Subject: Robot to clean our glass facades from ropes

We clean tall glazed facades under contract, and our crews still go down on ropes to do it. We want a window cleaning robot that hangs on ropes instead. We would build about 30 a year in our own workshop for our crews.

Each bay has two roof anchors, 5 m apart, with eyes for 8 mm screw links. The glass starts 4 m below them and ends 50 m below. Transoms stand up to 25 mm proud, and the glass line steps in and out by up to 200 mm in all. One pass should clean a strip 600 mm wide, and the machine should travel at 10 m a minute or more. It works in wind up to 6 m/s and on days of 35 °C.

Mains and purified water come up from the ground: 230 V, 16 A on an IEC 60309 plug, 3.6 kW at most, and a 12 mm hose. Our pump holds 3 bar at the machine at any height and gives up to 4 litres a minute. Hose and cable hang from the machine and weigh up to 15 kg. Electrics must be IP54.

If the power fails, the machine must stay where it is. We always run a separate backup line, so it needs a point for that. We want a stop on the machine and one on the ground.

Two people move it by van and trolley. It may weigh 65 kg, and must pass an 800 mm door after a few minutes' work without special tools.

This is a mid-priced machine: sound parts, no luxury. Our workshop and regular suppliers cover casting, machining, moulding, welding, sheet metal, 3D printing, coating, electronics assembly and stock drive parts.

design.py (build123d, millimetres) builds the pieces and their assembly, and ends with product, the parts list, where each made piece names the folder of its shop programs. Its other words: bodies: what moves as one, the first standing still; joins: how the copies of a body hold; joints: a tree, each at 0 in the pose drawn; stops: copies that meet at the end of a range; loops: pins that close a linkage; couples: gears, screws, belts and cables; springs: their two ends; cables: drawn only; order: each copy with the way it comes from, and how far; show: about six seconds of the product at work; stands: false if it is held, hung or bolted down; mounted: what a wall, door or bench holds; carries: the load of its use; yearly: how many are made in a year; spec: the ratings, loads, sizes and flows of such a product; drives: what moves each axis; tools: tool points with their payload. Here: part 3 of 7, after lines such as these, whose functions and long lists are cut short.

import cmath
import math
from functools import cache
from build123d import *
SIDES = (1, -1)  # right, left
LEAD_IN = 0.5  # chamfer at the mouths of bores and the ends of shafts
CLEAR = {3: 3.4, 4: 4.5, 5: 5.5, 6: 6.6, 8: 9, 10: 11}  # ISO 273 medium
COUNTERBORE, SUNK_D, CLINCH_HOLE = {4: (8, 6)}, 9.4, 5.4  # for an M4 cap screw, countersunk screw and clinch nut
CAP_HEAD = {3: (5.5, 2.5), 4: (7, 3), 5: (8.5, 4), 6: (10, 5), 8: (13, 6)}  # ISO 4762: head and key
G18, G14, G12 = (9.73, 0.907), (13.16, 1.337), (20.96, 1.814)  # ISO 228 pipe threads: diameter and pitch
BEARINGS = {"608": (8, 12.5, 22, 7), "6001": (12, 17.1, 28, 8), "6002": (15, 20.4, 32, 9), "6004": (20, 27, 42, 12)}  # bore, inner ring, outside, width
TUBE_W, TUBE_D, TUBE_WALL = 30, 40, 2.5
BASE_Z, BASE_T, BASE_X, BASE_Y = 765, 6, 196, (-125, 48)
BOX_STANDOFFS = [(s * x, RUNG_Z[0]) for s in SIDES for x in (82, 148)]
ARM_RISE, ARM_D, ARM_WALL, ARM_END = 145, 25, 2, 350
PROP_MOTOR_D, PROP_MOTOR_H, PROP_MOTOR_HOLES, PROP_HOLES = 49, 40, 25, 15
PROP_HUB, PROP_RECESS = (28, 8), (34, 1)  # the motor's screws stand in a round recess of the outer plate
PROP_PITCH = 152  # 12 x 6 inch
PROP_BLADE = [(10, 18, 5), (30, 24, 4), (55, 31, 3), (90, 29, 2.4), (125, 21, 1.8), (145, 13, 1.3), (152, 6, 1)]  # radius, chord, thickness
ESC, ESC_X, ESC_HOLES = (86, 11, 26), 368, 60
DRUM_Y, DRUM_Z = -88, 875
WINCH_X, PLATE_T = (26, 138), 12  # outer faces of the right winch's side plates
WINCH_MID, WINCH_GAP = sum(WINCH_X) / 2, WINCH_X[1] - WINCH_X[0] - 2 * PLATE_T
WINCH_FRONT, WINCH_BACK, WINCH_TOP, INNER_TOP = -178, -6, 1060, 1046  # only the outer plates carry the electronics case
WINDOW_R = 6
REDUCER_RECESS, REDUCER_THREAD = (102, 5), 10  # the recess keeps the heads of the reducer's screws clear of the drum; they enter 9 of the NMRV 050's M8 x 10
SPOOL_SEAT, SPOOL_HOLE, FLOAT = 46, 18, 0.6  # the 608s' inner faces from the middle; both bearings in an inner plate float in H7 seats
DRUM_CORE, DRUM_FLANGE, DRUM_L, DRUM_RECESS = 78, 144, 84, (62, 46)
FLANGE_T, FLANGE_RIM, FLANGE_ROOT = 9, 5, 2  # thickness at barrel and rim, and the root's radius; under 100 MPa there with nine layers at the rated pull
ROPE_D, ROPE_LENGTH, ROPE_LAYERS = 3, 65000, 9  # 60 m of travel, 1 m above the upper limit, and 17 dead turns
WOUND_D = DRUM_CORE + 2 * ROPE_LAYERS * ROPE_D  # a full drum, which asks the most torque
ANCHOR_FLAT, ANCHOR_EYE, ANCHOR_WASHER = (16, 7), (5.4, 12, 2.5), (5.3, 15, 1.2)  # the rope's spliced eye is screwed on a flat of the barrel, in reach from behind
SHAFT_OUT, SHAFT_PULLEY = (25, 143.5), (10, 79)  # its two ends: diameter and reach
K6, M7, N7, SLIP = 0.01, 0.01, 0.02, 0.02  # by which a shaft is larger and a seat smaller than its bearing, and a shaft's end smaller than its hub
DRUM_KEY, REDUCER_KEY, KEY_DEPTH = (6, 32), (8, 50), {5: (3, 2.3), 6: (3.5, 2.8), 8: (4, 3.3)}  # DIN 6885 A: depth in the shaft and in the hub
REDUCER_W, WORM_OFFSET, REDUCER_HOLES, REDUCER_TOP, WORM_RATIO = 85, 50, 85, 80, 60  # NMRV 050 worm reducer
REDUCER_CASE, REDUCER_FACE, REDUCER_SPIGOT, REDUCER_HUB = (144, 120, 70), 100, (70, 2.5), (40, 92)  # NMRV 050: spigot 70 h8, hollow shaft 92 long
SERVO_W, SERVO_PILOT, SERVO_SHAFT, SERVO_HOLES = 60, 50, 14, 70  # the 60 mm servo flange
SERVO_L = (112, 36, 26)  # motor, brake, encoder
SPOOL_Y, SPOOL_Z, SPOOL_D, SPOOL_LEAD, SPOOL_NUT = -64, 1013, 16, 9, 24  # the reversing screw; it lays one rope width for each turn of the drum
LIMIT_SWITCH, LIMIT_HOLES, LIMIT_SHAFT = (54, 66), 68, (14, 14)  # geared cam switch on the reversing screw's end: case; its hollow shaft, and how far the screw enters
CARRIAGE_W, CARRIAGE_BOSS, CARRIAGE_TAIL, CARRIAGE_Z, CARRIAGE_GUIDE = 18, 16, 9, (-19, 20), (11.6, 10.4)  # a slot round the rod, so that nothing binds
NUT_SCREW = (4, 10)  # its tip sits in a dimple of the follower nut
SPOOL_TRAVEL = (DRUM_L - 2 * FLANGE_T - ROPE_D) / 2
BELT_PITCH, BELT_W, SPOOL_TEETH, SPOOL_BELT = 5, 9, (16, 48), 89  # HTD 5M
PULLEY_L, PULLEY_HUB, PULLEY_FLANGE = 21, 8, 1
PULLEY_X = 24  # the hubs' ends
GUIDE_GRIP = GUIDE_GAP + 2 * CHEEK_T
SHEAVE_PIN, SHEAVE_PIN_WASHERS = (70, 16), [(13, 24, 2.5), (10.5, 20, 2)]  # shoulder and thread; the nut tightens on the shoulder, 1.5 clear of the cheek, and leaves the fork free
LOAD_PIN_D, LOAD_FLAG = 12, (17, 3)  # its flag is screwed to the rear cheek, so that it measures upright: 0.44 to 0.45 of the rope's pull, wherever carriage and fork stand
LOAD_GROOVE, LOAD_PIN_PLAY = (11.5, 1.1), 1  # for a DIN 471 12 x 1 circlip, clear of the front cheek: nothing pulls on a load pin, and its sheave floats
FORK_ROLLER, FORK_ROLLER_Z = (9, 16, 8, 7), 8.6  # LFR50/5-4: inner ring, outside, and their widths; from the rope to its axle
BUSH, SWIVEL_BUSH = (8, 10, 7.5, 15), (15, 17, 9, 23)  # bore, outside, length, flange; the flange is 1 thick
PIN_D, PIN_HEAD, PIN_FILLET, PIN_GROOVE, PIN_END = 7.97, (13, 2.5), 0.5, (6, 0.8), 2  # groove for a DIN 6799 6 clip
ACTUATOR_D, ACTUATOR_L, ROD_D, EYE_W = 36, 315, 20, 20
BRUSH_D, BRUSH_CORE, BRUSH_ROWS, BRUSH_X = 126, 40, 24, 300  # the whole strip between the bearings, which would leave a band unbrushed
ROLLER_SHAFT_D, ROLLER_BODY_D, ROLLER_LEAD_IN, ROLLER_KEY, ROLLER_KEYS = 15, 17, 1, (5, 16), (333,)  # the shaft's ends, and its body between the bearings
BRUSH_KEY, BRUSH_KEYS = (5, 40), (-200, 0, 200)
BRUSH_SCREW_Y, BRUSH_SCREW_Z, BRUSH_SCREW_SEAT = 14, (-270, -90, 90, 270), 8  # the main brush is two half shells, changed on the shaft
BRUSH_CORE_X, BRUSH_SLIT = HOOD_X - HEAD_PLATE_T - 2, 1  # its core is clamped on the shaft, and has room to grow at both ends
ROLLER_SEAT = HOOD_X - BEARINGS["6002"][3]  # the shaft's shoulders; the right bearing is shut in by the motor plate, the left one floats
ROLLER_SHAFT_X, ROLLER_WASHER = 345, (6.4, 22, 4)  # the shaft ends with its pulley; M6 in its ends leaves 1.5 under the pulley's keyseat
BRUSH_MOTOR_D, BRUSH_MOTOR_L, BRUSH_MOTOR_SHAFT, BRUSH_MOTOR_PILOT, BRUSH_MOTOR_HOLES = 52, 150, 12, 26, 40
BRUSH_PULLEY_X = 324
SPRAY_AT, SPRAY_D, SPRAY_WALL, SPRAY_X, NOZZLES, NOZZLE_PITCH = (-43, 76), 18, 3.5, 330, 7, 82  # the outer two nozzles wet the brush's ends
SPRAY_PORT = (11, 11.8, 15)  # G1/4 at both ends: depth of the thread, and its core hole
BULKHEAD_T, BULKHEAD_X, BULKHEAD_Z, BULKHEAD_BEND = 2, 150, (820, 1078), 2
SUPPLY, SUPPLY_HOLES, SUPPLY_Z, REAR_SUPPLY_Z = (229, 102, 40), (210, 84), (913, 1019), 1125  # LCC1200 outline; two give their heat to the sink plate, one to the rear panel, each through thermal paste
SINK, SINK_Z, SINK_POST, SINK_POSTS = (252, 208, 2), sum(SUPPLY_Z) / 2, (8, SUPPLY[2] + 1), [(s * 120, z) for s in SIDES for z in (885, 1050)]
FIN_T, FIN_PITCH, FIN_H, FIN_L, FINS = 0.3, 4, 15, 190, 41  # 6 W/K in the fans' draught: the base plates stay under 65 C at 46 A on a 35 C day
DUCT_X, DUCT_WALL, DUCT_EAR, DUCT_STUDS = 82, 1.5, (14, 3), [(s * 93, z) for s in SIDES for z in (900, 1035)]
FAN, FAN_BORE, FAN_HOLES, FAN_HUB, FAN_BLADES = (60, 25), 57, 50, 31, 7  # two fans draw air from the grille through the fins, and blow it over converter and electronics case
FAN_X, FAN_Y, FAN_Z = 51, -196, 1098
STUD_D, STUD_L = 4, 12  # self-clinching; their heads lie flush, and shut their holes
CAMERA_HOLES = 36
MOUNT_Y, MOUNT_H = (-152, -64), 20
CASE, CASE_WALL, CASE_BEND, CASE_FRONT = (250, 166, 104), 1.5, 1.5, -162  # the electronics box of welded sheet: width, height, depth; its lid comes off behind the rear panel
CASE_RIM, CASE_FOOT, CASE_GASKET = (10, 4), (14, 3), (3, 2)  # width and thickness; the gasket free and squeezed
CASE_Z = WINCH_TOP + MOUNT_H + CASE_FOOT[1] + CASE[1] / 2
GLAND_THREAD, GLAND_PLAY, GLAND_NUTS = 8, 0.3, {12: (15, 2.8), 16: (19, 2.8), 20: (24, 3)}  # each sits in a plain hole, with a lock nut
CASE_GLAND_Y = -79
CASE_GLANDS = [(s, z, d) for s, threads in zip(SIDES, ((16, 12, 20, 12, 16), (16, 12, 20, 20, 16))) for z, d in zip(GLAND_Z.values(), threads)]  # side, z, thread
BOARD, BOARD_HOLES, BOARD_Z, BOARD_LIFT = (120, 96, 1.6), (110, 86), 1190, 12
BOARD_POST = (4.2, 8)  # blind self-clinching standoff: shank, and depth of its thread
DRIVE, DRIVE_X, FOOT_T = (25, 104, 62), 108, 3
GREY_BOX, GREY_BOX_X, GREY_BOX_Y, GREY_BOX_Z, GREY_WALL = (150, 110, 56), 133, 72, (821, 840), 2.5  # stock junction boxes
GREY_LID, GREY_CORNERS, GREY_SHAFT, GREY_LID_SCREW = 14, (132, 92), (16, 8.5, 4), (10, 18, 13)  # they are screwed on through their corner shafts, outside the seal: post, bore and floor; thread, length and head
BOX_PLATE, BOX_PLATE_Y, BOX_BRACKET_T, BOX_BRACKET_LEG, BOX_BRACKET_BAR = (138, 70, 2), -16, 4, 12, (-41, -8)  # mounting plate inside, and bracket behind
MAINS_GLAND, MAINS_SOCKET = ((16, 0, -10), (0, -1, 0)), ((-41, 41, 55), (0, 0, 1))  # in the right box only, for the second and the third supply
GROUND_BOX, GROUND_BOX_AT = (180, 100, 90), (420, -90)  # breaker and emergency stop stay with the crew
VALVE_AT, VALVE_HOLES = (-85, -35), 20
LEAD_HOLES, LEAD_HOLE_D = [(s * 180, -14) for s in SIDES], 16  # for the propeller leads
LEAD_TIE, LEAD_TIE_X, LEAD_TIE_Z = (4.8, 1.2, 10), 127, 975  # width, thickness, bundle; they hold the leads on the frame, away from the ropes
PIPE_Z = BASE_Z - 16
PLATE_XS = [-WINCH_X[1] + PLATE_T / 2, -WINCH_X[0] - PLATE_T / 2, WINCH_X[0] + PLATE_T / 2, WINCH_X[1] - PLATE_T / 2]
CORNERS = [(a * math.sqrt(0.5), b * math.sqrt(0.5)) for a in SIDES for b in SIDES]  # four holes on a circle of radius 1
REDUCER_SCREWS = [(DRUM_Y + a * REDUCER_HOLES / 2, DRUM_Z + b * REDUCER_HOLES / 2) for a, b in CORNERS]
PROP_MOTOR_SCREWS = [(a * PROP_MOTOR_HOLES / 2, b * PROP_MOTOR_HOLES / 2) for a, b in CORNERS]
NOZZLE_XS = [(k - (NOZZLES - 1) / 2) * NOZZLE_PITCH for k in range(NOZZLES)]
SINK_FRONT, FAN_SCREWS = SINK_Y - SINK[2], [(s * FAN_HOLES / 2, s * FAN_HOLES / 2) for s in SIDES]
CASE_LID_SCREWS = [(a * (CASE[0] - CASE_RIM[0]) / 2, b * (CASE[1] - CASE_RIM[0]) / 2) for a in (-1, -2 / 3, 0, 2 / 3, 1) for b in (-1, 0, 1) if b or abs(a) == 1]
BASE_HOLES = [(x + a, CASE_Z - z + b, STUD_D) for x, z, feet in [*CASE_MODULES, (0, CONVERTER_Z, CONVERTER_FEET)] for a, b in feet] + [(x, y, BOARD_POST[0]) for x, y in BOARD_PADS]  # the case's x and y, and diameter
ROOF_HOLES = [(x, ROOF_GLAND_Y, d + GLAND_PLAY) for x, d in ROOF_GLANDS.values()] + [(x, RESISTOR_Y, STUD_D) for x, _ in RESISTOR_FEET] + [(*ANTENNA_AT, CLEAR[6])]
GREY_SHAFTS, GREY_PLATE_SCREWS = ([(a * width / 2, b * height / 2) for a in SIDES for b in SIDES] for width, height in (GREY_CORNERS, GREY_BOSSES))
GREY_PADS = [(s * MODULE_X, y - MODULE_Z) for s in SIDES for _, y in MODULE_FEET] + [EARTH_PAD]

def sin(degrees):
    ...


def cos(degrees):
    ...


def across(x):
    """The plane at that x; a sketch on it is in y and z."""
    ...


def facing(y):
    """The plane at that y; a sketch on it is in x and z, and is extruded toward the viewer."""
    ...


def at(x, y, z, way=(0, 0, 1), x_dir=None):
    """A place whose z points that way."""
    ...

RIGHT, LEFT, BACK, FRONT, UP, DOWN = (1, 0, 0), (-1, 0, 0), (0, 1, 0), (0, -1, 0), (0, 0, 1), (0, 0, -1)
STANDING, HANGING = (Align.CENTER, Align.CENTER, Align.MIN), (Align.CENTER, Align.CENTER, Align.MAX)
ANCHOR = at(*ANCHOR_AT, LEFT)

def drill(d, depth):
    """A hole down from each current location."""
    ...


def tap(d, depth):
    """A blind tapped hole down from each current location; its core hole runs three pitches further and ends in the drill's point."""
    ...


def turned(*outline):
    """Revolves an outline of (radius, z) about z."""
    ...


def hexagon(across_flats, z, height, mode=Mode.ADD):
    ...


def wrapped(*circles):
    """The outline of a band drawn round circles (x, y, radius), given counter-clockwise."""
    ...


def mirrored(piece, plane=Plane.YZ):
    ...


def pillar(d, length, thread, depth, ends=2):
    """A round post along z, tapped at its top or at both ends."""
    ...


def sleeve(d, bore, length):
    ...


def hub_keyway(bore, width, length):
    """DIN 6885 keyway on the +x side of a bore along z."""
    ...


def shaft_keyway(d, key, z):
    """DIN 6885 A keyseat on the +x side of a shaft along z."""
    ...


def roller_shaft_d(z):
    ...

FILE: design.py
def make_roller_shaft():
    with BuildPart() as shaft:
        Cylinder(ROLLER_SHAFT_D / 2, 2 * ROLLER_SHAFT_X)
        chamfer(shaft.edges().filter_by(GeomType.CIRCLE), ROLLER_LEAD_IN)
        Cylinder(ROLLER_BODY_D / 2, 2 * ROLLER_SEAT)
        for key, places in ((ROLLER_KEY, ROLLER_KEYS), (BRUSH_KEY, BRUSH_KEYS)):
            for z in places:
                shaft_keyway(roller_shaft_d(z), key, z)
        with Locations([at(0, 0, s * ROLLER_SHAFT_X, (0, 0, s)) for s in SIDES]):
            tap(6, 18)
    return shaft.part


def make_short_roller_spacer():
    return sleeve(20, ROLLER_SHAFT_D + 0.5, BRUSH_PULLEY_X - ROLLER_SEAT - BEARINGS["6002"][3])


def make_long_roller_spacer():
    return sleeve(20, ROLLER_SHAFT_D + 0.5, BRUSH_PULLEY_X + PULLEY_L - ROLLER_SEAT - BEARINGS["6002"][3])


def make_spray_bar():
    """Along z; its nozzles face +x."""
    with BuildPart() as bar:
        Cylinder(SPRAY_D / 2, 2 * SPRAY_X)
        Cylinder(SPRAY_D / 2 - SPRAY_WALL, 2 * SPRAY_X, mode=Mode.SUBTRACT)
        with Locations([at(0, 0, s * SPRAY_X, (0, 0, s)) for s in SIDES]):
            drill(G14[0], SPRAY_PORT[0])
            drill(*SPRAY_PORT[1:])
        with Locations([at(SPRAY_D / 2, 0, z, RIGHT) for z in NOZZLE_XS]):
            drill(G18[0], SPRAY_D / 2)  # Rp1/8
    return bar.part


# ---- Cooling and enclosures

def make_sink_post():
    return pillar(*SINK_POST, 4, 10)


def make_sink_plate():
    """Drawn in x and z."""
    with BuildPart() as plate:
        with BuildSketch():
            with Locations((0, SINK_Z)):
                RectangleRounded(*SINK[:2], 2 * WINDOW_R)
            with Locations([(0, z) for z in SUPPLY_Z]), GridLocations(*SUPPLY_HOLES, 2, 2):
                Circle(CLEAR[4] / 2, mode=Mode.SUBTRACT)
            for places, d in ((SINK_POSTS, CLEAR[4]), (DUCT_STUDS, STUD_D)):
                with Locations(places):
                    Circle(d / 2, mode=Mode.SUBTRACT)
        extrude(amount=SINK[2])
    return plate.part


def make_folded_fins():
    """The walls follow each other along x from the origin; the air runs along y."""
    with BuildPart() as fins:
        with BuildSketch(facing(FIN_L)):
            with GridLocations(FIN_PITCH, 0, FINS, 1, align=Align.MIN):
                Rectangle(FIN_T, FIN_H, align=(Align.CENTER, Align.MIN))
            with Locations([(k * FIN_PITCH, 0 if k % 2 else FIN_H - FIN_T) for k in range(FINS - 1)]):
                Rectangle(FIN_PITCH, FIN_T, align=Align.MIN)
        extrude(amount=FIN_L)
    return fins.part


def make_air_duct():
    """Covers the fins, and leads over the supplies to the two fans."""
    front, back, floor = SINK_FRONT - FIN_H - DUCT_WALL - 0.5, FAN_Y + FAN[0] / 2 + 1, BULKHEAD_Z[1] + 2
    outline = [(SINK_FRONT, SINK_Z - FIN_L / 2), (SINK_FRONT, SINK_Z + SINK[1] / 2), (WINCH_FRONT - 6, floor), (back, floor), (back, FAN_Z), (2 * FAN_Y - back - 1, FAN_Z), (front, SINK_Z + FIN_L / 2), (front, SINK_Z - FIN_L / 2)]
    inserts = [(s * FAN_X + x, FAN_Y - y, FAN_Z) for s in SIDES for x, y in FAN_SCREWS]
    with BuildPart() as duct:
        with BuildSketch(Plane.YZ):
            Polygon(*outline, align=None)
        extrude(amount=DUCT_X, both=True)
        with BuildSketch(Plane.YZ):
            Polygon(*outline, align=None)
            offset(amount=-DUCT_WALL, kind=Kind.INTERSECTION)
            with Locations((SINK_FRONT, SINK_Z)):
                Rectangle(SINK_FRONT - front - DUCT_WALL, FIN_L, align=(Align.MAX, Align.CENTER))
                Rectangle(2 * DUCT_WALL, SINK[1] - 4 * DUCT_WALL, align=(Align.MAX, Align.CENTER))  # open toward the sink plate
        extrude(amount=DUCT_X - DUCT_WALL, both=True, mode=Mode.SUBTRACT)
        with BuildSketch(facing(SINK_FRONT)):
            with Locations(DUCT_STUDS):
                RectangleRounded(2 * (DUCT_STUDS[0][0] - DUCT_X + DUCT_WALL), DUCT_EAR[0], 1)
                Circle(CLEAR[5] / 2, mode=Mode.SUBTRACT)
        extrude(amount=DUCT_EAR[1])
        with Locations(inserts):
            Cylinder(5, 9, align=HANGING)
            drill(5, 9)
        with Locations([(s * FAN_X, FAN_Y, FAN_Z) for s in SIDES]):
            drill(FAN_BORE, DUCT_WALL)
    return duct.part


def case_section(inset):
    """Through roof, base and floor of the electronics case, in its y and z."""
    with BuildSketch() as section:
        with Locations((0, inset)):
            Rectangle(CASE[1] - 2 * inset, CASE[2] - CASE_RIM[1] - inset, align=(Align.CENTER, Align.MIN))
        fillet(section.vertices().group_by(Axis.Y)[0], CASE_BEND + CASE_WALL - inset)
    return section.sketch


def make_case_shell():
    """The origin is the middle of the case's base; it opens toward the wall along +z, with y down."""
    outside, inside = case_section(0), case_section(CASE_WALL)
    with BuildPart() as shell:
        with BuildSketch(Plane.YZ):
            add(outside)
            add(inside, mode=Mode.SUBTRACT)
        extrude(amount=CASE[0] / 2 - CASE_WALL, both=True)
        for place, d in [(at(x, y, 0, DOWN), d) for x, y, d in BASE_HOLES] + [(at(x, -CASE[1] / 2, y - CASE_FRONT, FRONT), d) for x, y, d in ROOF_HOLES]:
            with Locations(place):
                drill(d, CASE_WALL)
    return shell.part


def case_side(s):
    outline = case_section(0)
    with BuildPart() as plate:
        with BuildSketch():
            add(outline)
            for z, d in [(z, d) for side, z, d in CASE_GLANDS if side == s]:
                with Locations((CASE_Z - z, CASE_GLAND_Y - CASE_FRONT)):
                    Circle((d + GLAND_PLAY) / 2, mode=Mode.SUBTRACT)
        extrude(amount=CASE_WALL)
    return plate.part


def make_right_case_side():
    return case_side(1)


def make_left_case_side():
    return case_side(-1)


def case_cover(thickness, hole, mouth=True):
    """The case's outline with the holes for the lid's screws."""
    with BuildPart() as plate:
        with BuildSketch():
            RectangleRounded(*CASE[:2], 1)
            if mouth:
                RectangleRounded(CASE[0] - 2 * CASE_RIM[0], CASE[1] - 2 * CASE_RIM[0], 3, mode=Mode.SUBTRACT)
            with Locations(CASE_LID_SCREWS):
                Circle(hole / 2, mode=Mode.SUBTRACT)
        extrude(amount=thickness)
    return plate.part

def make_case_rim():
    return case_cover(CASE_RIM[1], 4)


def make_case_lid():
    return case_cover(CASE_WALL, CLEAR[4], mouth=False)


def make_case_foot():
    with BuildPart() as strap:
        with BuildSketch():
            SlotCenterToCenter(2 * PLATE_XS[-1], CASE_FOOT[0])
            with GridLocations(2 * PLATE_XS[-1], 0, 2, 1):
                Circle(CLEAR[6] / 2, mode=Mode.SUBTRACT)
        extrude(amount=CASE_FOOT[1])
    return strap.part


def make_box_bracket():
    """Drawn in a grey box's coordinates; it has a pair of countersunk holes for either side."""
    (width, height), (top, bottom) = GREY_CORNERS, BOX_BRACKET_BAR
    with BuildPart() as bracket:
        with BuildSketch() as outline:
            with Locations((0, (top + bottom) / 2)):
                Rectangle(width, bottom - top)
            with GridLocations(width, 0, 2, 1):
                SlotCenterToCenter(height, BOX_BRACKET_LEG, rotation=90)
            fillet(outline.vertices().filter_by(lambda v: top - 1 < v.Y < bottom + 1), 3)
            with Locations(GREY_SHAFTS):
                Circle(4 / 2, mode=Mode.SUBTRACT)
        extrude(amount=BOX_BRACKET_T)
        with Locations([(x - math.copysign(GREY_BOX_X, x), GREY_BOX_Z[x < 0] - z, BOX_BRACKET_T) for x, z in BOX_STANDOFFS]):
            CounterSinkHole(CLEAR[4] / 2, SUNK_D / 2, counter_sink_angle=90)
    return bracket.part


def make_box_plate():
    """Carries the modules in a grey box."""
    (x, _, z), _ = MAINS_GLAND
    with BuildPart() as plate:
        with BuildSketch() as outline:
            with Locations((0, BOX_PLATE_Y)):
                Rectangle(*BOX_PLATE[:2])
            with Locations(GREY_SHAFTS):
                Circle(GREY_SHAFT[0] / 2 + 1, mode=Mode.SUBTRACT)
            with Locations((x, -z)):
                Circle(11.5, mode=Mode.SUBTRACT)  # clears a gland's lock nut
            fillet(outline.vertices().filter_by(lambda v: v.Y == BOX_PLATE_Y + BOX_PLATE[1] / 2), 1)
            for places, d in ((GREY_PADS, CLINCH_HOLE), (GREY_PLATE_SCREWS, CLEAR[3])):
                with Locations(places):
                    Circle(d / 2, mode=Mode.SUBTRACT)
        extrude(amount=BOX_PLATE[2])
    return plate.part


def make_controller_board():
    with BuildPart() as board:
        with BuildSketch():
            Rectangle(*BOARD[:2])
            with GridLocations(*BOARD_HOLES, 2, 2):
                Circle(3.2 / 2, mode=Mode.SUBTRACT)
        extrude(amount=BOARD[2])
    return board.part


# ---- Standard parts

@cache
def cap_screw(d, length):
    """ISO 4762."""
    head, key = CAP_HEAD[d]
    with BuildPart() as screw:
        turned((0, -length), (0.38 * d, -length), (d / 2, 0.12 * d - length), (d / 2, 0), (head / 2, 0), (head / 2, 0.9 * d), (0.45 * head, d), (0, d))
        hexagon(key, 0.45 * d, d, Mode.SUBTRACT)
    return screw.part


@cache
def button_screw(d, length):
    """ISO 7380."""
    head, high = (1.9 * d if d < 6 else 1.75 * d), 0.55 * d
    with BuildPart() as screw:
        turned((0, -length), (0.38 * d, -length), (d / 2, 0.12 * d - length), (d / 2, 0), (head / 2, 0), (head / 2, 0.2 * high), (0.4 * head, 0.7 * high), (0.25 * head, high), (0, high))
        hexagon(0.62 * d, 0.35 * high, high, Mode.SUBTRACT)
    return screw.part


@cache
def sunk_screw(d, length):
    """ISO 10642."""
    with BuildPart() as screw:
        turned((0, -length), (0.4 * d, -length), (d / 2, 0.1 * d - length), (d / 2, -0.62 * d), (1.12 * d, 0), (0, 0))
        hexagon(0.62 * d, -0.45 * d, d, Mode.SUBTRACT)
    return screw.part


def make_plate_screw():
    """A pan-head screw 2.9 x 6.5 for plastics."""
    with BuildPart() as screw:
        turned((0, -6.5), (0.3, -6.5), (1.45, -4.2), (1.45, 0), (2.75, 0), (2.75, 1.4), (1.8, 2.4), (0, 2.4))
        hexagon(2.2, 1, 2, Mode.SUBTRACT)
    return screw.part


def make_stud():
    with BuildPart() as stud:
        Cylinder(STUD_D / 2, STUD_L, align=STANDING)
        chamfer(stud.edges().sort_by(Axis.Z)[-1], 0.45)
    return stud.part


def make_board_post():
    with BuildPart() as post:
        Cylinder(BOARD_POST[0] / 2, BOARD_LIFT, align=STANDING)
        with Locations((0, 0, BOARD_LIFT)):
            drill(3, BOARD_POST[1])
    return post.part


@cache
def set_screw(d, length):
    """ISO 4026."""
    with BuildPart() as screw:
        turned((0, -length), (0.38 * d, -length), (d / 2, 0.12 * d - length), (d / 2, 0), (0, 0))
        hexagon(d / 2, -0.4 * d, d, Mode.SUBTRACT)
    return screw.part


@cache
def nut(d, across_flats, height):
    with BuildPart() as part:
        hexagon(across_flats, 0, height)
        Cylinder(d / 2, height, align=STANDING, mode=Mode.SUBTRACT)
    return part.part


@cache
def lock_nut(d):
    """ISO 10511."""
    flats, height, overall = {4: (7, 3.2, 5), 8: (13, 6.8, 9.2), 10: (16, 8.4, 11.4)}[d]
    with BuildPart() as part:
        add(nut(d, flats, height))
        turned((d / 2, height), (0.47 * flats, height), (0.4 * flats, overall), (d / 2, overall))
    return part.part


@cache
def ring(bore, d, height):
    """A washer, a bearing's ring, a magnet ring or an insert."""
    with BuildPart() as part:
        Cylinder(d / 2, height, align=STANDING)
        Cylinder(bore / 2, height, align=STANDING, mode=Mode.SUBTRACT)
    return part.part


def inner_ring(size):
    bore, inner, _, width = BEARINGS[size]
    return ring(bore, inner, width)


def outer_ring(size):
    _, inner, outside, width = BEARINGS[size]
    return ring(inner, outside, width)


@cache
def parallel_key(width, length):
    """DIN 6885 A; it lies along z and stands on x = 0."""
    with BuildPart() as key:
        with BuildSketch(Plane.YZ):
            SlotOverall(length, width, rotation=90)
        extrude(amount=min(width, 7))
    return key.part


@cache
def dowel(d, length):
    """ISO 2338."""
    with BuildPart() as pin:
        Cylinder(d / 2, length, align=STANDING)
        chamfer(pin.edges().filter_by(GeomType.CIRCLE), LEAD_IN)
    return pin.part


@cache
def flanged_bush(bore, d, length, flange):
    with BuildPart() as bush:
        turned((bore / 2, 1), (bore / 2, 1 - length), (d / 2 - 0.3, 1 - length), (d / 2, 1.8 - length), (d / 2, 0), (flange / 2, 0), (flange / 2, 1))
    return bush.part


@cache
def e_clip(groove):
    """DIN 6799."""
    outside, thick, mouth = {6: (12, 0.7, 5.3)}[groove]
    with BuildPart() as clip:
        add(ring(groove, outside, thick))
        Box(outside, mouth, 4, align=(Align.MIN, Align.CENTER, Align.CENTER), mode=Mode.SUBTRACT)
    return clip.part


def make_circlip():
    """DIN 471 12 x 1, sprung into its groove."""
    r, lug, gap = LOAD_GROOVE[0] / 2, 3.3, 3.3
    with BuildPart() as clip:
        with BuildSketch():
            with Locations((0, 0.35)):
                Circle(r + 1.45)
            Rectangle(gap + 2 * lug, r + lug, align=(Align.CENTER, Align.MAX))
            Circle(r + lug, mode=Mode.INTERSECT)
            Circle(r, mode=Mode.SUBTRACT)
            Rectangle(gap, 2 * r, align=(Align.CENTER, Align.MAX), mode=Mode.SUBTRACT)
            with Locations([(s * (gap + lug) / 2, -6.6) for s in SIDES]):
                Circle(1.7 / 2, mode=Mode.SUBTRACT)
        extrude(amount=1)
    return clip.part


def make_insert():
    with BuildPart() as insert:
        turned((2, 0), (2, -8), (2.5, -8), (2.5, 0))
    return insert.part


def make_tube_plug():
    """Keeps the spray out of a propeller arm; its ribs grip the bore"""
    rib, core = ARM_D / 2 - ARM_WALL + 0.1, ARM_D / 2 - ARM_WALL - 1.5
    ribs = [corner for z in (-11, -7, -3) for corner in ((core, z - 1.5), (rib, z), (rib, z + 0.6), (core, z + 0.6))]
    with BuildPart() as plug:
        turned((0, 0), (core - 1.5, 0), (core - 1.5, -12.5), *ribs, (core, 0), (ARM_D / 2, 0), (ARM_D / 2, 2), (ARM_D / 2 - 1, 3), (0, 3))
    return plug.part


P_CLIP_D = 8  # diameter of the cable, pipe or hose that it holds
P_CLIP_W = 15  # width of the steel band
P_CLIP_T = 1  # thickness of the band
P_CLIP_LINER = 1.8  # thickness of the rubber under the band
P_CLIP_BEND = 1.5  # inner radius of the upper leg's bend
P_CLIP_HOLE = 6.4  # screw hole
P_CLIP_HX = 14.0  # from the bundle's axis to the screw
P_CLIP_END = 21.5  # from the bundle's axis to the legs' end
P_CLIP_RUN = 5.0  # straight rubber on the lower leg
P_CLIP_ARC = 280  # how far the rubber goes round the loop
P_CLIP_WIDE = 17.4  # width over the rubber


def make_p_clip_band():
    r, b = P_CLIP_D / 2 + P_CLIP_LINER + P_CLIP_T / 2, P_CLIP_BEND + P_CLIP_T / 2  # to the middle of the band: the loop, the upper leg's bend
    zl, zu = r + P_CLIP_T / 2, 1.5 * P_CLIP_T + 0.2
    fall = math.asin((zl - zu - b) / (r + b))
    xb = (r + b) * math.cos(fall)
    deg = math.degrees(fall)
    with BuildPart() as band:
        with BuildLine(Plane.XZ) as path:
            Line((P_CLIP_END, P_CLIP_T / 2), (0, P_CLIP_T / 2))
            CenterArc((0, zl), r, -90, -270 - deg)
            CenterArc((xb, zu + b), b, 180 - deg, 90 + deg)
            Line((xb, zu), (P_CLIP_END, zu))
        with BuildSketch(Plane(origin=(P_CLIP_END, 0, P_CLIP_T / 2), x_dir=(0, 1, 0), z_dir=(-1, 0, 0))):
            Rectangle(P_CLIP_W, P_CLIP_T)
        sweep(path=path.line)
        with Locations((P_CLIP_HX, 0)):
            Cylinder(P_CLIP_HOLE / 2, 10, mode=Mode.SUBTRACT)
        fillet(band.edges().filter_by(Axis.Z).group_by(Axis.X)[-1], 0.4 * P_CLIP_W)  # the legs' rounded ends
    return band.part


def make_p_clip_liner():
    r = P_CLIP_D / 2 + P_CLIP_LINER  # the band's inside
    zl = r + P_CLIP_T
    with BuildPart() as liner:
        with BuildSketch(Plane.YZ) as channel:  # a channel that grips the band's edges
            with Locations((0, (P_CLIP_T + P_CLIP_LINER - 0.8) / 2)):
                Rectangle(P_CLIP_WIDE, P_CLIP_T + P_CLIP_LINER + 0.8)
            with Locations((0, P_CLIP_T / 2)):
                Rectangle(P_CLIP_W + 0.1, P_CLIP_T + 0.1, mode=Mode.SUBTRACT)
            with Locations((0, -0.5)):
                Rectangle(P_CLIP_W - 4, 1.2, mode=Mode.SUBTRACT)
        extrude(amount=P_CLIP_RUN)
        revolve(channel.sketch, axis=Axis((0, 0, zl), (0, 1, 0)), revolution_arc=P_CLIP_ARC)
        split(bisect_by=Plane.XY)  # the screw presses the lips flat on the face below
    return liner.part


def grommet(wall):
    r, bore = LEAD_HOLE_D / 2, 10.5 / 2
    with BuildPart() as part:
        turned((bore, -2), (r + 2, -2), (r + 2, 0), (r, 0), (r, wall), (r + 0.8, wall), (r - 0.5, wall + 3), (bore, wall + 3))
    return part.part


def make_lead_tie():
    """Drawn tight round a tube of the frame, which runs along z, and the leads on its front."""
    width, thick, bundle = LEAD_TIE
    r = TUBE_WALL + 0.5
    x, y = TUBE_W / 2 - r, TUBE_D / 2 - r
    inside = [(x, -y, r), (x, y, r), (-x, y, r), (-x, -y, r), (0, -(TUBE_D + bundle) / 2, bundle / 2 + 0.2)]
    with BuildPart() as tie:
        with BuildSketch():
            add(wrapped(*[(a, b, radius + thick) for a, b, radius in inside]))
            add(wrapped(*inside), mode=Mode.SUBTRACT)
            with Locations((0, TUBE_D / 2)):
                Rectangle(7, 5, align=(Align.CENTER, Align.MIN))
        extrude(amount=width / 2, both=True)
    return tie.part


def make_earth_lug():
    with BuildPart() as lug:
        with BuildSketch():
            add(wrapped((0, 0, 4), (0, 12, 2)))
            Circle(4.3 / 2, mode=Mode.SUBTRACT)
        extrude(amount=0.8)
        with Locations(at(0, 8, 2, BACK)):
            Cylinder(2, 8, align=STANDING)
    return lug.part


def make_clinch_nut():
    with BuildPart() as part:
        turned((2, -0.9), (2.7, -0.9), (2.7, 0), (3.95, 0), (3.95, 2), (2, 2))
    return part.part


@cache
def gland(d):
    flats, high, bore = {12: (15, 22, 6.5), 16: (19, 25, 10), 20: (24, 28, 13)}[d]
    with BuildPart() as part:
        turned((bore / 2, -GLAND_THREAD), (d / 2, -GLAND_THREAD), (d / 2, 3.5), (0.55 * flats, 6), (0.55 * flats, high - 6), (0.4 * flats, high), (bore / 2, high))
        hexagon(flats, 0, 3.5)
        Cylinder(bore / 2, 2 * high, mode=Mode.SUBTRACT)
    return part.part


@cache
def eye_bolt(d, shank):
    """Collared, after DIN 580; the ring lies in x and z."""
    with BuildPart() as bolt:
        turned((0, -shank), (d / 2, -shank), (d / 2, 0), (1.25 * d, 0), (1.25 * d, 0.35 * d), (0.15 * d, 0.75 * d), (0, 0.75 * d))
        with Locations(at(0, 0, 2.25 * d, BACK)):
            Torus(1.75 * d, d / 2)
    return bolt.part


def make_rubber_mount():
    with BuildPart() as mount:
        turned((0, -8), (3, -8), (3, 0), (10, 0), (10, 2), (8.5, MOUNT_H / 2), (10, MOUNT_H - 2), (10, MOUNT_H), (3, MOUNT_H), (3, MOUNT_H - 8), (0, MOUNT_H - 8))
    return mount.part


def make_rope_hook():
    """A screw link through the rope's thimble; the rope leaves at the origin."""
    with BuildPart() as hook:
        with BuildSketch(Plane.XZ):
            with Locations((0, 59)):
                SlotOverall(74, 36, rotation=90)
                SlotOverall(58, 20, rotation=90, mode=Mode.SUBTRACT)
        extrude(amount=4, both=True)
        fillet(hook.edges().filter_by(Plane.XZ), 3)
        with Locations((14, 0, 59)):
            Cylinder(6.5, 24)
        turned((0, 0), (3, 0), (6, 12), (6, 32), (0, 34))
    return hook.part


def belt_pulley(teeth, bore, keyed=False):
    """HTD 5M for a 9 mm belt; the hub's end lies on z = 0, and a groove faces +x."""
    tip = teeth * BELT_PITCH / math.tau - 0.57
    with BuildPart() as pulley:
        with BuildSketch(Plane.XY.offset(PULLEY_HUB)):
            Circle(tip)
            with PolarLocations(tip, teeth):
                SlotOverall(4.4, 3.3, mode=Mode.SUBTRACT)
        extrude(amount=PULLEY_L - PULLEY_HUB)
        if teeth < SPOOL_TEETH[1]:  # the large pulley has no flanges, so that its belt slides off
            with Locations((0, 0, PULLEY_HUB), (0, 0, PULLEY_L - PULLEY_FLANGE)):
                Cylinder(tip + 2.5, PULLEY_FLANGE, align=STANDING)
        Cylinder(bore / 2 + 6, PULLEY_HUB, align=STANDING)
        Cylinder(bore / 2, PULLEY_L, align=STANDING, mode=Mode.SUBTRACT)
        if keyed:
            hub_keyway(bore, ROLLER_KEY[0], 2 * PULLEY_L)
        else:
            with Locations(at(bore / 2 + 6, 0, PULLEY_HUB / 2, RIGHT)):
                drill(4, bore / 2 + 6)
    return pulley.part


def toothed_belt(teeth, centres):
    """Round two pulleys, the first at the origin and the second on +x; its teeth are drawn in the straight runs."""
    r0, r1 = (n * BELT_PITCH / math.tau for n in teeth)
    slant = math.degrees(math.asin((r1 - r0) / centres))
    with BuildPart() as belt:
        with BuildSketch():
            add(wrapped((0, 0, r0 + 1.2), (centres, 0, r1 + 1.2)))
            add(wrapped((0, 0, r0 - 0.55), (centres, 0, r1 - 0.55)), mode=Mode.SUBTRACT)
            runs = [BELT_PITCH * k for k in range(2, int((centres * cos(slant) - 2.2 * math.sqrt(r1)) / BELT_PITCH))]
            with Locations([(u * cos(slant) - (r0 - 0.9) * sin(slant), s * (u * sin(slant) + (r0 - 0.9) * cos(slant))) for s in SIDES for u in runs]):
                Circle(1.5)
        extrude(amount=BELT_W / 2, both=True)
    return belt.part


# ---- Bought units

def make_reducer_case():
    """The output runs along x through the origin; the worm stands upright in front of it."""
    (length, height, width), (spigot_d, spigot_l) = REDUCER_CASE, REDUCER_SPIGOT
    with BuildPart() as case:
        with BuildSketch(Plane.YZ):
            with Locations((height / 2, 0)):
                RectangleRounded(length, height, 12, align=(Align.MAX, Align.CENTER))
        extrude(amount=width / 2, both=True)
        Cylinder(REDUCER_FACE / 2, REDUCER_W, rotation=(0, 90, 0))
        Cylinder((spigot_d - SLIP) / 2, REDUCER_W + 2 * spigot_l, rotation=(0, 90, 0))
        chamfer(case.edges().filter_by(GeomType.CIRCLE).filter_by(lambda edge: abs(edge.center().X) > REDUCER_W / 2 + 1), LEAD_IN)
        with Locations((0, -WORM_OFFSET, 0)):
            Cylinder(22, REDUCER_TOP, align=STANDING)
        with BuildSketch(Plane.XY.offset(REDUCER_TOP)):
            with Locations((0, -WORM_OFFSET)):
                RectangleRounded(SERVO_W + 2, SERVO_W + 2, 4)
        extrude(amount=-12)
        Cylinder(REDUCER_HUB[0] / 2 + 0.1, REDUCER_HUB[1], rotation=(0, 90, 0), mode=Mode.SUBTRACT)
        Cylinder(WORM_OFFSET - 8, 24, rotation=(0, 90, 0), mode=Mode.SUBTRACT)
        with Locations((0, -WORM_OFFSET, REDUCER_TOP)):
            drill(SERVO_PILOT, 3.5)
            drill(24.2, REDUCER_TOP + 42)
            with Locations([(a * SERVO_HOLES / 2, b * SERVO_HOLES / 2) for a, b in CORNERS]):
                drill(5, 12)
        with Locations([at(s * REDUCER_W / 2, y - DRUM_Y, z - DRUM_Z, (s, 0, 0)) for s in SIDES for y, z in REDUCER_SCREWS]):
            drill(8, REDUCER_THREAD)
    return case.part


def make_worm_wheel():
    """With the hollow output shaft, along z."""
    with BuildPart() as wheel:
        Cylinder(REDUCER_HUB[0] / 2, REDUCER_HUB[1])
        Cylinder(WORM_OFFSET - 10.5, 20)
        Cylinder(SHAFT_OUT[0] / 2, REDUCER_HUB[1], mode=Mode.SUBTRACT)
        hub_keyway(SHAFT_OUT[0], REDUCER_KEY[0], REDUCER_HUB[1])
    return wheel.part


def make_worm():
    """Its origin lies in the motor flange."""
    with BuildPart() as worm:
        low = -REDUCER_TOP
        turned((0, low - 41.8), (12, low - 41.8), (12, low - 30), (10, low - 30), (10, low + 30), (12, low + 30), (12, -4), (0, -4))
        drill(SERVO_SHAFT, 30)
        hub_keyway(SERVO_SHAFT, 5, 60)
    return worm.part


def servo_section(z, length):
    """A length of the servo's square case, grooved at its corners for the flange screws."""
    with BuildSketch(Plane.XY.offset(z)) as section:
        Rectangle(SERVO_W, SERVO_W)
        with GridLocations(SERVO_W - 2, SERVO_W - 2, 2, 2):
            RectangleRounded(19, 19, 4, mode=Mode.SUBTRACT)
    extrude(section.sketch, length)


def make_servo_stator():
    with BuildPart() as stator:
        servo_section(0, SERVO_L[0])
        Box(SERVO_W, SERVO_W, 7, align=STANDING)
        Cylinder(SERVO_PILOT / 2, 3, align=HANGING)
        Cylinder(SERVO_SHAFT / 2 + 0.05, 2 * SERVO_L[0], mode=Mode.SUBTRACT)
        with Locations((0, 0, SERVO_L[0] - 10)):
            drill(31, SERVO_L[0] - 24)
        with Locations([(a * SERVO_HOLES / 2, b * SERVO_HOLES / 2, 7) for a, b in CORNERS]):
            drill(CLEAR[5], 7)
    return stator.part


def make_servo_rotor():
    motor, brake, encoder = SERVO_L
    r = SERVO_SHAFT / 2
    with BuildPart() as rotor:
        turned((0, -30), (r, -30), (r, 14.2), (15, 14.2), (15, motor - 10.2), (r, motor - 10.2), (r, motor + 6), (21, motor + 6), (21, motor + 10), (4, motor + 10), (4, motor + brake + 8), (14, motor + brake + 8), (14, motor + brake + 10), (0, motor + brake + 10))
        with Locations((0, 0, -17)):
            Box(r + 2, 5, 22, align=(Align.MIN, Align.CENTER, Align.CENTER))
    return rotor.part


def make_servo_brake():
    motor, brake, _ = SERVO_L
    with BuildPart() as case:
        servo_section(motor, brake)
        with Locations((0, 0, motor + brake)):
            drill(9, brake)
        with Locations((0, 0, motor + 10.3)):
            drill(44, 10.3)  # the friction disc turns here
    return case.part


def make_servo_encoder():
    with BuildPart() as case:
        servo_section(sum(SERVO_L[:2]), SERVO_L[2])
        with Locations((0, 0, sum(SERVO_L))):
            Cylinder(10, 14, align=STANDING)  # one keyed plug for power, brake and encoder
        with Locations((0, 0, sum(SERVO_L) - 8)):
            drill(40, SERVO_L[2] - 8)
    return case.part


def make_rope_pack():
    half, turns = DRUM_L / 2 - FLANGE_T - 0.2, (DRUM_L - 2 * FLANGE_T) // ROPE_D
    with BuildPart() as pack:
        with BuildSketch(Plane.XZ):
            with BuildLine():
                outside, step = WOUND_D / 2 - ROPE_D / 3, 2 * half / turns
                FilletPolyline((outside, half), (DRUM_CORE / 2, half), (DRUM_CORE / 2, -half), (outside, -half), radius=FLANGE_ROOT)
                for k in range(turns):
                    ThreePointArc((outside, k * step - half), (WOUND_D / 2, (k + 0.5) * step - half), (outside, (k + 1) * step - half))
            make_face()
        revolve(axis=Axis.Z)
        with BuildSketch(Plane(ANCHOR)):
            Circle(ANCHOR_EYE[1] / 2)
            Rectangle(DRUM_CORE / 2, ROPE_D, align=(Align.MIN, Align.CENTER))
            Circle(ANCHOR_EYE[0] / 2, mode=Mode.SUBTRACT)
        extrude(amount=ANCHOR_EYE[2])
    return pack.part


def make_spool_screw():
    """Its crossed grooves turn the nut back at the two collars; they are left undrawn"""
    start, plate, stop, r = PULLEY_X - PULLEY_L - WINCH_MID, WINCH_X[1] - WINCH_MID, SPOOL_TRAVEL + CARRIAGE_W / 2, SPOOL_D / 2
    half = [(r, stop), (r + 1.5, stop), (r + 1.5, SPOOL_SEAT - 0.7), (5.5, SPOOL_SEAT - 0.7), (5.5, SPOOL_SEAT), (4, SPOOL_SEAT)]
    with BuildPart() as screw:
        turned((0, start), (4, start), *[(x, -z) for x, z in half[::-1]], *half, (4, plate + LIMIT_SHAFT[1]), (0, plate + LIMIT_SHAFT[1]))
        for z, length in ((PULLEY_X - PULLEY_HUB - WINCH_MID, PULLEY_HUB), (plate, LIMIT_SHAFT[1])):  # flats for the pulley and the limit switch
            with Locations((3, 0, z)):
                Box(2, 8, length, align=(Align.MIN, Align.CENTER, Align.MIN), mode=Mode.SUBTRACT)
    return screw.part


def make_spool_nut():
    with BuildPart() as follower:
        Cylinder(SPOOL_NUT / 2, CARRIAGE_W)
        Cylinder(SPOOL_D / 2 + 0.05, CARRIAGE_W, mode=Mode.SUBTRACT)
        with Locations(at(0, CARRIAGE_Z[1], 0, BACK)):
            drill(NUT_SCREW[0] + 0.1, NUT_SCREW[1])
    return follower.part


def make_limit_switch():
    d, length = LIMIT_SWITCH
    with BuildPart() as case:
        turned((0, 0), (d / 2, 0), (d / 2, 22), (d / 2 - 1, 23), (d / 2 - 1, length - 3), (d / 2 - 4, length), (0, length))
        with BuildSketch():
            SlotCenterToCenter(LIMIT_HOLES, 12)
            with GridLocations(LIMIT_HOLES, 0, 2, 1):
                Circle(CLEAR[4] / 2, mode=Mode.SUBTRACT)
        extrude(amount=4)
        with Locations(at(0, 0, 0, DOWN)):
            drill(LIMIT_SHAFT[0] + 0.1, LIMIT_SHAFT[1] + 4)
        with Locations((0, 0, LIMIT_SHAFT[1] + 4)):
            Cylinder(LIMIT_SHAFT[0] / 2 + 2.2, 4.2, mode=Mode.SUBTRACT)  # the first pinion turns here
    return case.part


def make_limit_shaft():
    d, depth = LIMIT_SHAFT
    with BuildPart() as shaft:
        turned((0, 1), (d / 2, 1), (d / 2, depth + 2), (d / 2 + 2, depth + 2), (d / 2 + 2, depth + 6), (0, depth + 6))
        with BuildSketch():
            Circle(8.05 / 2)
            with Locations((3.02, 0)):
                Rectangle(2, 8, align=(Align.MIN, Align.CENTER), mode=Mode.SUBTRACT)
        extrude(amount=depth + 1, mode=Mode.SUBTRACT)
    return shaft.part


def make_fork_roller():
    """The grooved outer ring."""
    inner, outside, _, width = FORK_ROLLER
    with BuildPart() as tyre:
        Cylinder(outside / 2, width)
        Cylinder(inner / 2, width, mode=Mode.SUBTRACT)
        Torus(outside / 2 + 1, (ROPE_D + 1) / 2, mode=Mode.SUBTRACT)
    return tyre.part


def make_sheave_pin():
    """ISO 7379."""
    shoulder, thread = SHEAVE_PIN
    with BuildPart() as pin:
        turned((0, -shoulder - thread), (5, -shoulder - thread), (5, -shoulder), (LOAD_PIN_D / 2 - SLIP, -shoulder), (LOAD_PIN_D / 2 - SLIP, 0), (9, 0), (9, 8), (8, 9), (0, 9))
        hexagon(6, 4, 5, Mode.SUBTRACT)
    return pin.part


def make_load_pin():
    """It goes in from the back; its head bears at z = 0."""
    (root, width), r, groove = LOAD_GROOVE, LOAD_PIN_D / 2, -GUIDE_GRIP - LOAD_PIN_PLAY
    end = groove - width - PIN_END
    with BuildPart() as pin:
        turned((0, end), (r - LEAD_IN, end), (r, end + LEAD_IN), (r, groove - width), (root / 2, groove - width), (root / 2, groove), (r, groove), (r, 0), (10, 0), (10, 14), (4, 16), (0, 16))
        with BuildSketch():
            add(wrapped((0, 0, 9), (LOAD_FLAG[0], 0, 5)))
            with Locations((LOAD_FLAG[0], 0)):
                Circle(4.1 / 2, mode=Mode.SUBTRACT)
        extrude(amount=LOAD_FLAG[1])
    return pin.part


@cache
def pickup(reach):
    """An M5 Hall sensor; it stands 8 out of the plate's face."""
    with BuildPart() as sensor:
        turned((0, -reach), (2.5, -reach), (2.5, 0), (3.5, 0), (3.5, 8), (0, 8))
    return sensor.part


def make_prop_stator():
    with BuildPart() as stator:
        turned((4.05, 0), (PROP_MOTOR_D / 2 - 2, 0), (PROP_MOTOR_D / 2 - 2, 7), (9, 7), (9, 11), (20.5, 11), (20.5, 31), (9, 31), (9, 34), (4.05, 34))
        with Locations([at(x, y, 0, DOWN) for x, y in PROP_MOTOR_SCREWS]):
            drill(3, 7)
        with Locations((0, 0, 21)), PolarLocations(17, 12):
            Box(9, 1.6, 22, mode=Mode.SUBTRACT)  # between the twelve coils
    return stator.part


def make_prop_bell():
    r, high = PROP_MOTOR_D / 2, PROP_MOTOR_H
    with BuildPart() as bell:
        turned((0, 1), (4, 1), (4, 34.2), (21, 34.2), (21, 8), (r, 8), (r, high - 5), (14, high), (3, high), (3, high + 5), (0, high + 5))
        with Locations([(s * PROP_HOLES / 2, 0, high) for s in SIDES]):
            drill(3, 6)
        with Locations((0, 0, high)), PolarLocations(17, 6, 30):
            drill(6, 7)
    return bell.part


@cache
def make_right_propeller():
    with BuildPart() as blade:
        for radius, chord, thick in PROP_BLADE:
            twist = min(math.degrees(math.atan2(PROP_PITCH, math.tau * radius)), 8 + radius / 2)
            with BuildSketch(across(radius)):
                with BuildLine():
                    ends = [(s * chord / 2 * cos(twist), s * chord / 2 * sin(twist)) for s in SIDES]
                    SagittaArc(*ends, -0.8 * thick)
                    SagittaArc(*ends, 0.2 * thick)
                make_face()
        loft()
    with BuildPart() as propeller:
        Cylinder(PROP_HUB[0] / 2, PROP_HUB[1])
        with PolarLocations(0, 2):
            add(blade.part)
        with Locations((0, 0, PROP_HUB[1] / 2)):
            drill(6.05, PROP_HUB[1])
            with Locations([(s * PROP_HOLES / 2, 0) for s in SIDES]):
                drill(CLEAR[3], PROP_HUB[1])
    return propeller.part


def make_left_propeller():
    return mirrored(make_right_propeller())


def make_speed_controller():
    with BuildPart() as case:
        Box(*ESC, align=STANDING)
        chamfer(case.edges().filter_by(Axis.X), 1)
        with Locations([at(s * ESC_HOLES / 2, 0, 0, DOWN) for s in SIDES]):
            drill(3, 7)
    return case.part


def make_actuator_tube():
    """Along z from its rear eye, whose pin lies along x."""
    r = ACTUATOR_D / 2
    with BuildPart() as tube:
        turned((0, 16), (r - 5, 16), (r, 24), (r, 150), (r - 1, 151), (r - 1, ACTUATOR_L - 14), (r, ACTUATOR_L - 13), (r, ACTUATOR_L - 2), (r - 2, ACTUATOR_L), (ROD_D / 2 + 0.05, ACTUATOR_L), (ROD_D / 2 + 0.05, 160), (0, 160))
        with BuildSketch(Plane.YZ):
            Circle(10)
            Rectangle(16, 17, align=(Align.CENTER, Align.MIN))
            Circle(BUSH[1] / 2, mode=Mode.SUBTRACT)
        extrude(amount=EYE_W / 2, both=True)
    return tube.part


def make_actuator_rod():
    """Along -z from its eye."""
    with BuildPart() as rod:
        Cylinder(ROD_D / 2, 170, align=HANGING)
        Cylinder(9.5, EYE_W, rotation=(0, 90, 0))
        Cylinder(BUSH[1] / 2, 2 * EYE_W, rotation=(0, 90, 0), mode=Mode.SUBTRACT)
    return rod.part


def make_brush_motor():
    r = BRUSH_MOTOR_D / 2
    with BuildPart() as motor:
        turned((BRUSH_MOTOR_SHAFT / 2 + 0.05, 3), (BRUSH_MOTOR_PILOT / 2, 3), (BRUSH_MOTOR_PILOT / 2, 0), (r, 0), (r, -54), (r - 1.5, -55), (r - 1.5, -62), (r, -63), (r, 4 - BRUSH_MOTOR_L), (r - 4, -BRUSH_MOTOR_L), (0, -BRUSH_MOTOR_L), (0, -30), (BRUSH_MOTOR_SHAFT / 2 + 0.05, -30))
        with Locations([(a * BRUSH_MOTOR_HOLES / 2, b * BRUSH_MOTOR_HOLES / 2) for a, b in CORNERS]):
            drill(4, 10)
    return motor.part


def make_brush_motor_shaft():
    with BuildPart() as shaft:
        turned((0, -29.8), (BRUSH_MOTOR_SHAFT / 2, -29.8), (BRUSH_MOTOR_SHAFT / 2, 26), (0, 26))
        with Locations((BRUSH_MOTOR_SHAFT / 2 - 1, 0, 6)):
            Box(2, BRUSH_MOTOR_SHAFT, 20, align=(Align.MIN, Align.CENTER, Align.MIN), mode=Mode.SUBTRACT)
    return shaft.part


def bristles(start, end, rings):
    """Rings of nylon tufts on a plastic core, along z; every other ring is turned by half a row."""
    r, core, step, half = BRUSH_D / 2, BRUSH_CORE / 2, (end - start) / rings, 180 / BRUSH_ROWS
    star = [(radius * cos(2 * half * k + turn), radius * sin(2 * half * k + turn)) for k in range(BRUSH_ROWS) for radius, turn in ((core + 8, -half), (r, -0.4 * half), (r, 0.4 * half))]
    with BuildSketch([Plane(Location((0, 0, start + k * step + 1), (0, 0, half * (k % 2)))) for k in range(rings)]) as tufts:
        Polygon(*star, align=None)
    extrude(tufts.sketch, step - 2)
    with Locations((0, 0, start)):
        Cylinder(core + 4, end - start, align=STANDING)


def make_main_brush():
    """One half shell, on the +x side of the shaft; its core's ends shield the bearings."""
    with BuildPart() as brush:
        bristles(-BRUSH_X, BRUSH_X, 20)
        Cylinder(BRUSH_CORE / 2, 2 * BRUSH_CORE_X)
        split(bisect_by=across(BRUSH_SLIT / 2))
        Cylinder(ROLLER_BODY_D / 2, 2 * BRUSH_CORE_X, mode=Mode.SUBTRACT)
        hub_keyway(ROLLER_BODY_D, BRUSH_KEY[0], 2 * BRUSH_X)
        with Locations([at(BRUSH_D / 2, BRUSH_SCREW_Y, z, RIGHT) for z in BRUSH_SCREW_Z]):
            drill(9.5, BRUSH_D / 2 - BRUSH_SCREW_SEAT)
            drill(CLEAR[5], BRUSH_D / 2)
        with Locations([at(BRUSH_SLIT / 2, -BRUSH_SCREW_Y, z, LEFT) for z in BRUSH_SCREW_Z]):
            drill(5, 10)
    return brush.part


def make_nozzle():
    with BuildPart() as nozzle:
        turned((0, -4.5), (G18[0] / 2, -4.5), (G18[0] / 2, 5), (4, 11), (0, 11))
        hexagon(12, 0, 5)
        Cylinder(0.6, 24, mode=Mode.SUBTRACT)
        with Locations((0, 0, 11)):
            Box(1.4, 10, 4, mode=Mode.SUBTRACT)  # the slit that spreads the fan
    return nozzle.part

def make_blanking_plug():
    with BuildPart() as plug:
        Cylinder(G14[0] / 2, 8, align=HANGING)
        hexagon(17, 0, 6)
    return plug.part


def make_hose_elbow():
    """G1/4 down, and a push-in port for 8 mm tube toward +x."""
    with BuildPart() as elbow:
        turned((0, -8), (G14[0] / 2, -8), (G14[0] / 2, 20), (0, 20))
        hexagon(17, 0, 5)
        with Locations(at(0, 0, 14, RIGHT)):
            Cylinder(6.2, 22, align=STANDING)
        with Locations(at(22, 0, 14, RIGHT)):
            drill(8.2, 14)
            drill(6, 22)
        with Locations(at(0, 0, -8, DOWN)):
            drill(7, 25)
    return elbow.part


def make_water_valve():
    """Its top face lies on z = 0; the water runs along x, and the coil points to +y."""
    axis = PIPE_Z - BASE_Z
    with BuildPart() as valve:
        Box(40, 26, -2 * axis, align=HANGING)
        with Locations((0, 33, axis - 1)):
            Box(30, 40, 27)
        fillet(valve.edges().filter_by(Axis.Y), 2)
        with Locations([at(s * 20, 0, axis, (s, 0, 0)) for s in SIDES]):
            drill(G14[0], 10)
            drill(6, 20)
        with Locations([(s * VALVE_HOLES / 2, 0) for s in SIDES]):
            drill(4, 8)
    return valve.part


def make_strainer():
    """Inline: G1/4 into the valve, G1/2 at its inlet."""
    with BuildPart() as strainer:
        turned((3.5, -8), (G14[0] / 2, -8), (G14[0] / 2, 0), (11, 0), (14, 4), (14, 52), (G12[0] / 2, 52), (G12[0] / 2, 40), (9, 40), (9, 8), (3.5, 6))
    return strainer.part


def make_hose_coupling():
    """G1/2 to a 12 mm hose."""
    with BuildPart() as coupling:
        turned((4.5, -10), (G12[0] / 2, -10), (G12[0] / 2, 6), (9, 8), (9, 24), (6.1, 24), (6.1, 10), (4.5, 10))
        hexagon(24, 0, 6)
        Cylinder(4.5, 20, mode=Mode.SUBTRACT)
    return coupling.part


def make_mains_inlet():
    """IEC 60309 16 A; it hangs by its M25 neck, whose shoulder is the origin."""
    with BuildPart() as inlet:
        turned((5, 14), (12.5, 14), (12.5, 0), (19, 0), (21, -12), (23, -70), (23, -128), (20, -128), (20, -92), (0, -92), (0, -10), (5, -10))
    return inlet.part


def make_inlet_ring():
    with BuildPart() as collar_ring:
        turned((23, -82), (28, -82), (29, -86), (29, -98), (23, -98))
    return collar_ring.part


def make_mains_coupler():
    """In the inlet's coordinates, with its sprung lid standing open."""
    with BuildPart() as coupler:
        turned((0, -92), (19.9, -92), (19.9, -128), (23.2, -128), (23.2, -100), (28, -100), (28, -142), (24, -150), (22, -182), (17, -190), (17, -208), (12, -214), (0, -214))
        with Locations(Location((36, 0, -134), (0, -65, 0))):
            Cylinder(26, 9)
        with Locations((0, 0, -92)):
            Cylinder(23.2, 36, align=HANGING, mode=Mode.SUBTRACT)
            Cylinder(19.9, 37, align=HANGING)
    return coupler.part


def make_floor_plug():
    with BuildPart() as plug:
        turned((0, 0), (12, 0), (17, 24), (24, 34), (24, 86), (21.5, 86), (21.5, 122), (0, 122))
    return plug.part


def make_ground_box():
    """The breaker's lever lies under the raised flap."""
    with BuildPart() as box:
        Box(*GROUND_BOX, align=STANDING)
        fillet(box.edges().filter_by(Axis.Z), 8)
        with Locations((GROUND_BOX[0] / 4, 0, GROUND_BOX[2])):
            Box(62, 70, 12, align=STANDING)
    return box.part


def make_ground_stop():
    with BuildPart() as button:
        add(make_stop_button())
        split(bisect_by=Plane.XY)
    return button.part


def make_supply():
    """Its base plate lies on z = 0."""
    with BuildPart() as supply:
        Box(*SUPPLY, align=STANDING)
        fillet(supply.edges().filter_by(Axis.Z), 4)
        chamfer(supply.edges().group_by(Axis.Z)[-1], 1.5)
        with Locations(at(0, 0, 0, DOWN)), GridLocations(*SUPPLY_HOLES, 2, 2):
            drill(4, 8)
    return supply.part


def make_camera():
    with BuildPart() as camera:
        turned((0, 0), (14, 0), (14, 40), (9, 44), (7, 62), (0, 62))
        with BuildSketch():
            SlotCenterToCenter(CAMERA_HOLES, 10)
        extrude(amount=7)
        with Locations([(s * CAMERA_HOLES / 2, 0, 7) for s in SIDES]):
            drill(3, 7)
    return camera.part


def make_antenna():
    with BuildPart() as antenna:
        turned((0, -8), (3, -8), (3, 0), (5.5, 0), (5.5, 12), (4, 40), (0, 42))
    return antenna.part


def make_stop_button():
    with BuildPart() as button:
        turned((0, -13), (11, -13), (11, 0), (14.7, 0), (14.7, 11), (9, 11), (9, 20), (20, 20), (20, 30), (14, 37), (0, 39))
        with Locations((0, 0, -13)):
            Box(15, 15, 30, align=HANGING)  # two contacts that open by force
    return button.part


def make_sonar():
    with BuildPart() as sonar:
        turned((0, -40), (9, -40), (9, 0), (12, 0), (12, 4), (9, 4), (9, 14), (7, 14), (7, 12), (0, 12))
    return sonar.part


def footed(size, holes):
    """A sealed module that stands on z = 0 by two feet."""
    with BuildPart() as module:
        Box(*size, align=STANDING)
        chamfer(module.edges().group_by(Axis.Z)[-1], 1.5)
        with BuildSketch():
            SlotCenterToCenter(math.dist(*holes), 10, rotation=90 * (holes[0][0] == 0))
            with Locations(holes):
                Circle(CLEAR[4] / 2, mode=Mode.SUBTRACT)
        extrude(amount=FOOT_T)
    return module.part


def make_fan_frame():
    """The outlet, with the struts that hold the motor, lies on z = 0."""
    side, depth = FAN
    with BuildPart() as frame:
        with BuildSketch():
            RectangleRounded(side, side, 4)
            Circle(FAN_BORE / 2, mode=Mode.SUBTRACT)
            with GridLocations(FAN_HOLES, FAN_HOLES, 2, 2):
                Circle(4.3 / 2, mode=Mode.SUBTRACT)
        extrude(amount=depth)
        with BuildSketch():
            Circle(FAN_HUB / 2)
            with PolarLocations(0, 3):
                Rectangle(FAN_BORE / 2 + 0.5, 4, align=(Align.MIN, Align.CENTER))
        extrude(amount=3)
    return frame.part


def make_fan_rotor():
    low, high = 3.4, FAN[1] - 0.5
    with BuildPart() as rotor:
        with Locations((0, 0, (low + high) / 2)):
            with PolarLocations(FAN_BORE / 4, FAN_BLADES):
                Box(FAN_BORE / 2 - 4, 18, 1.2, rotation=(50, 0, 0))
            Cylinder(FAN_HUB / 2, high - low)
    return rotor.part
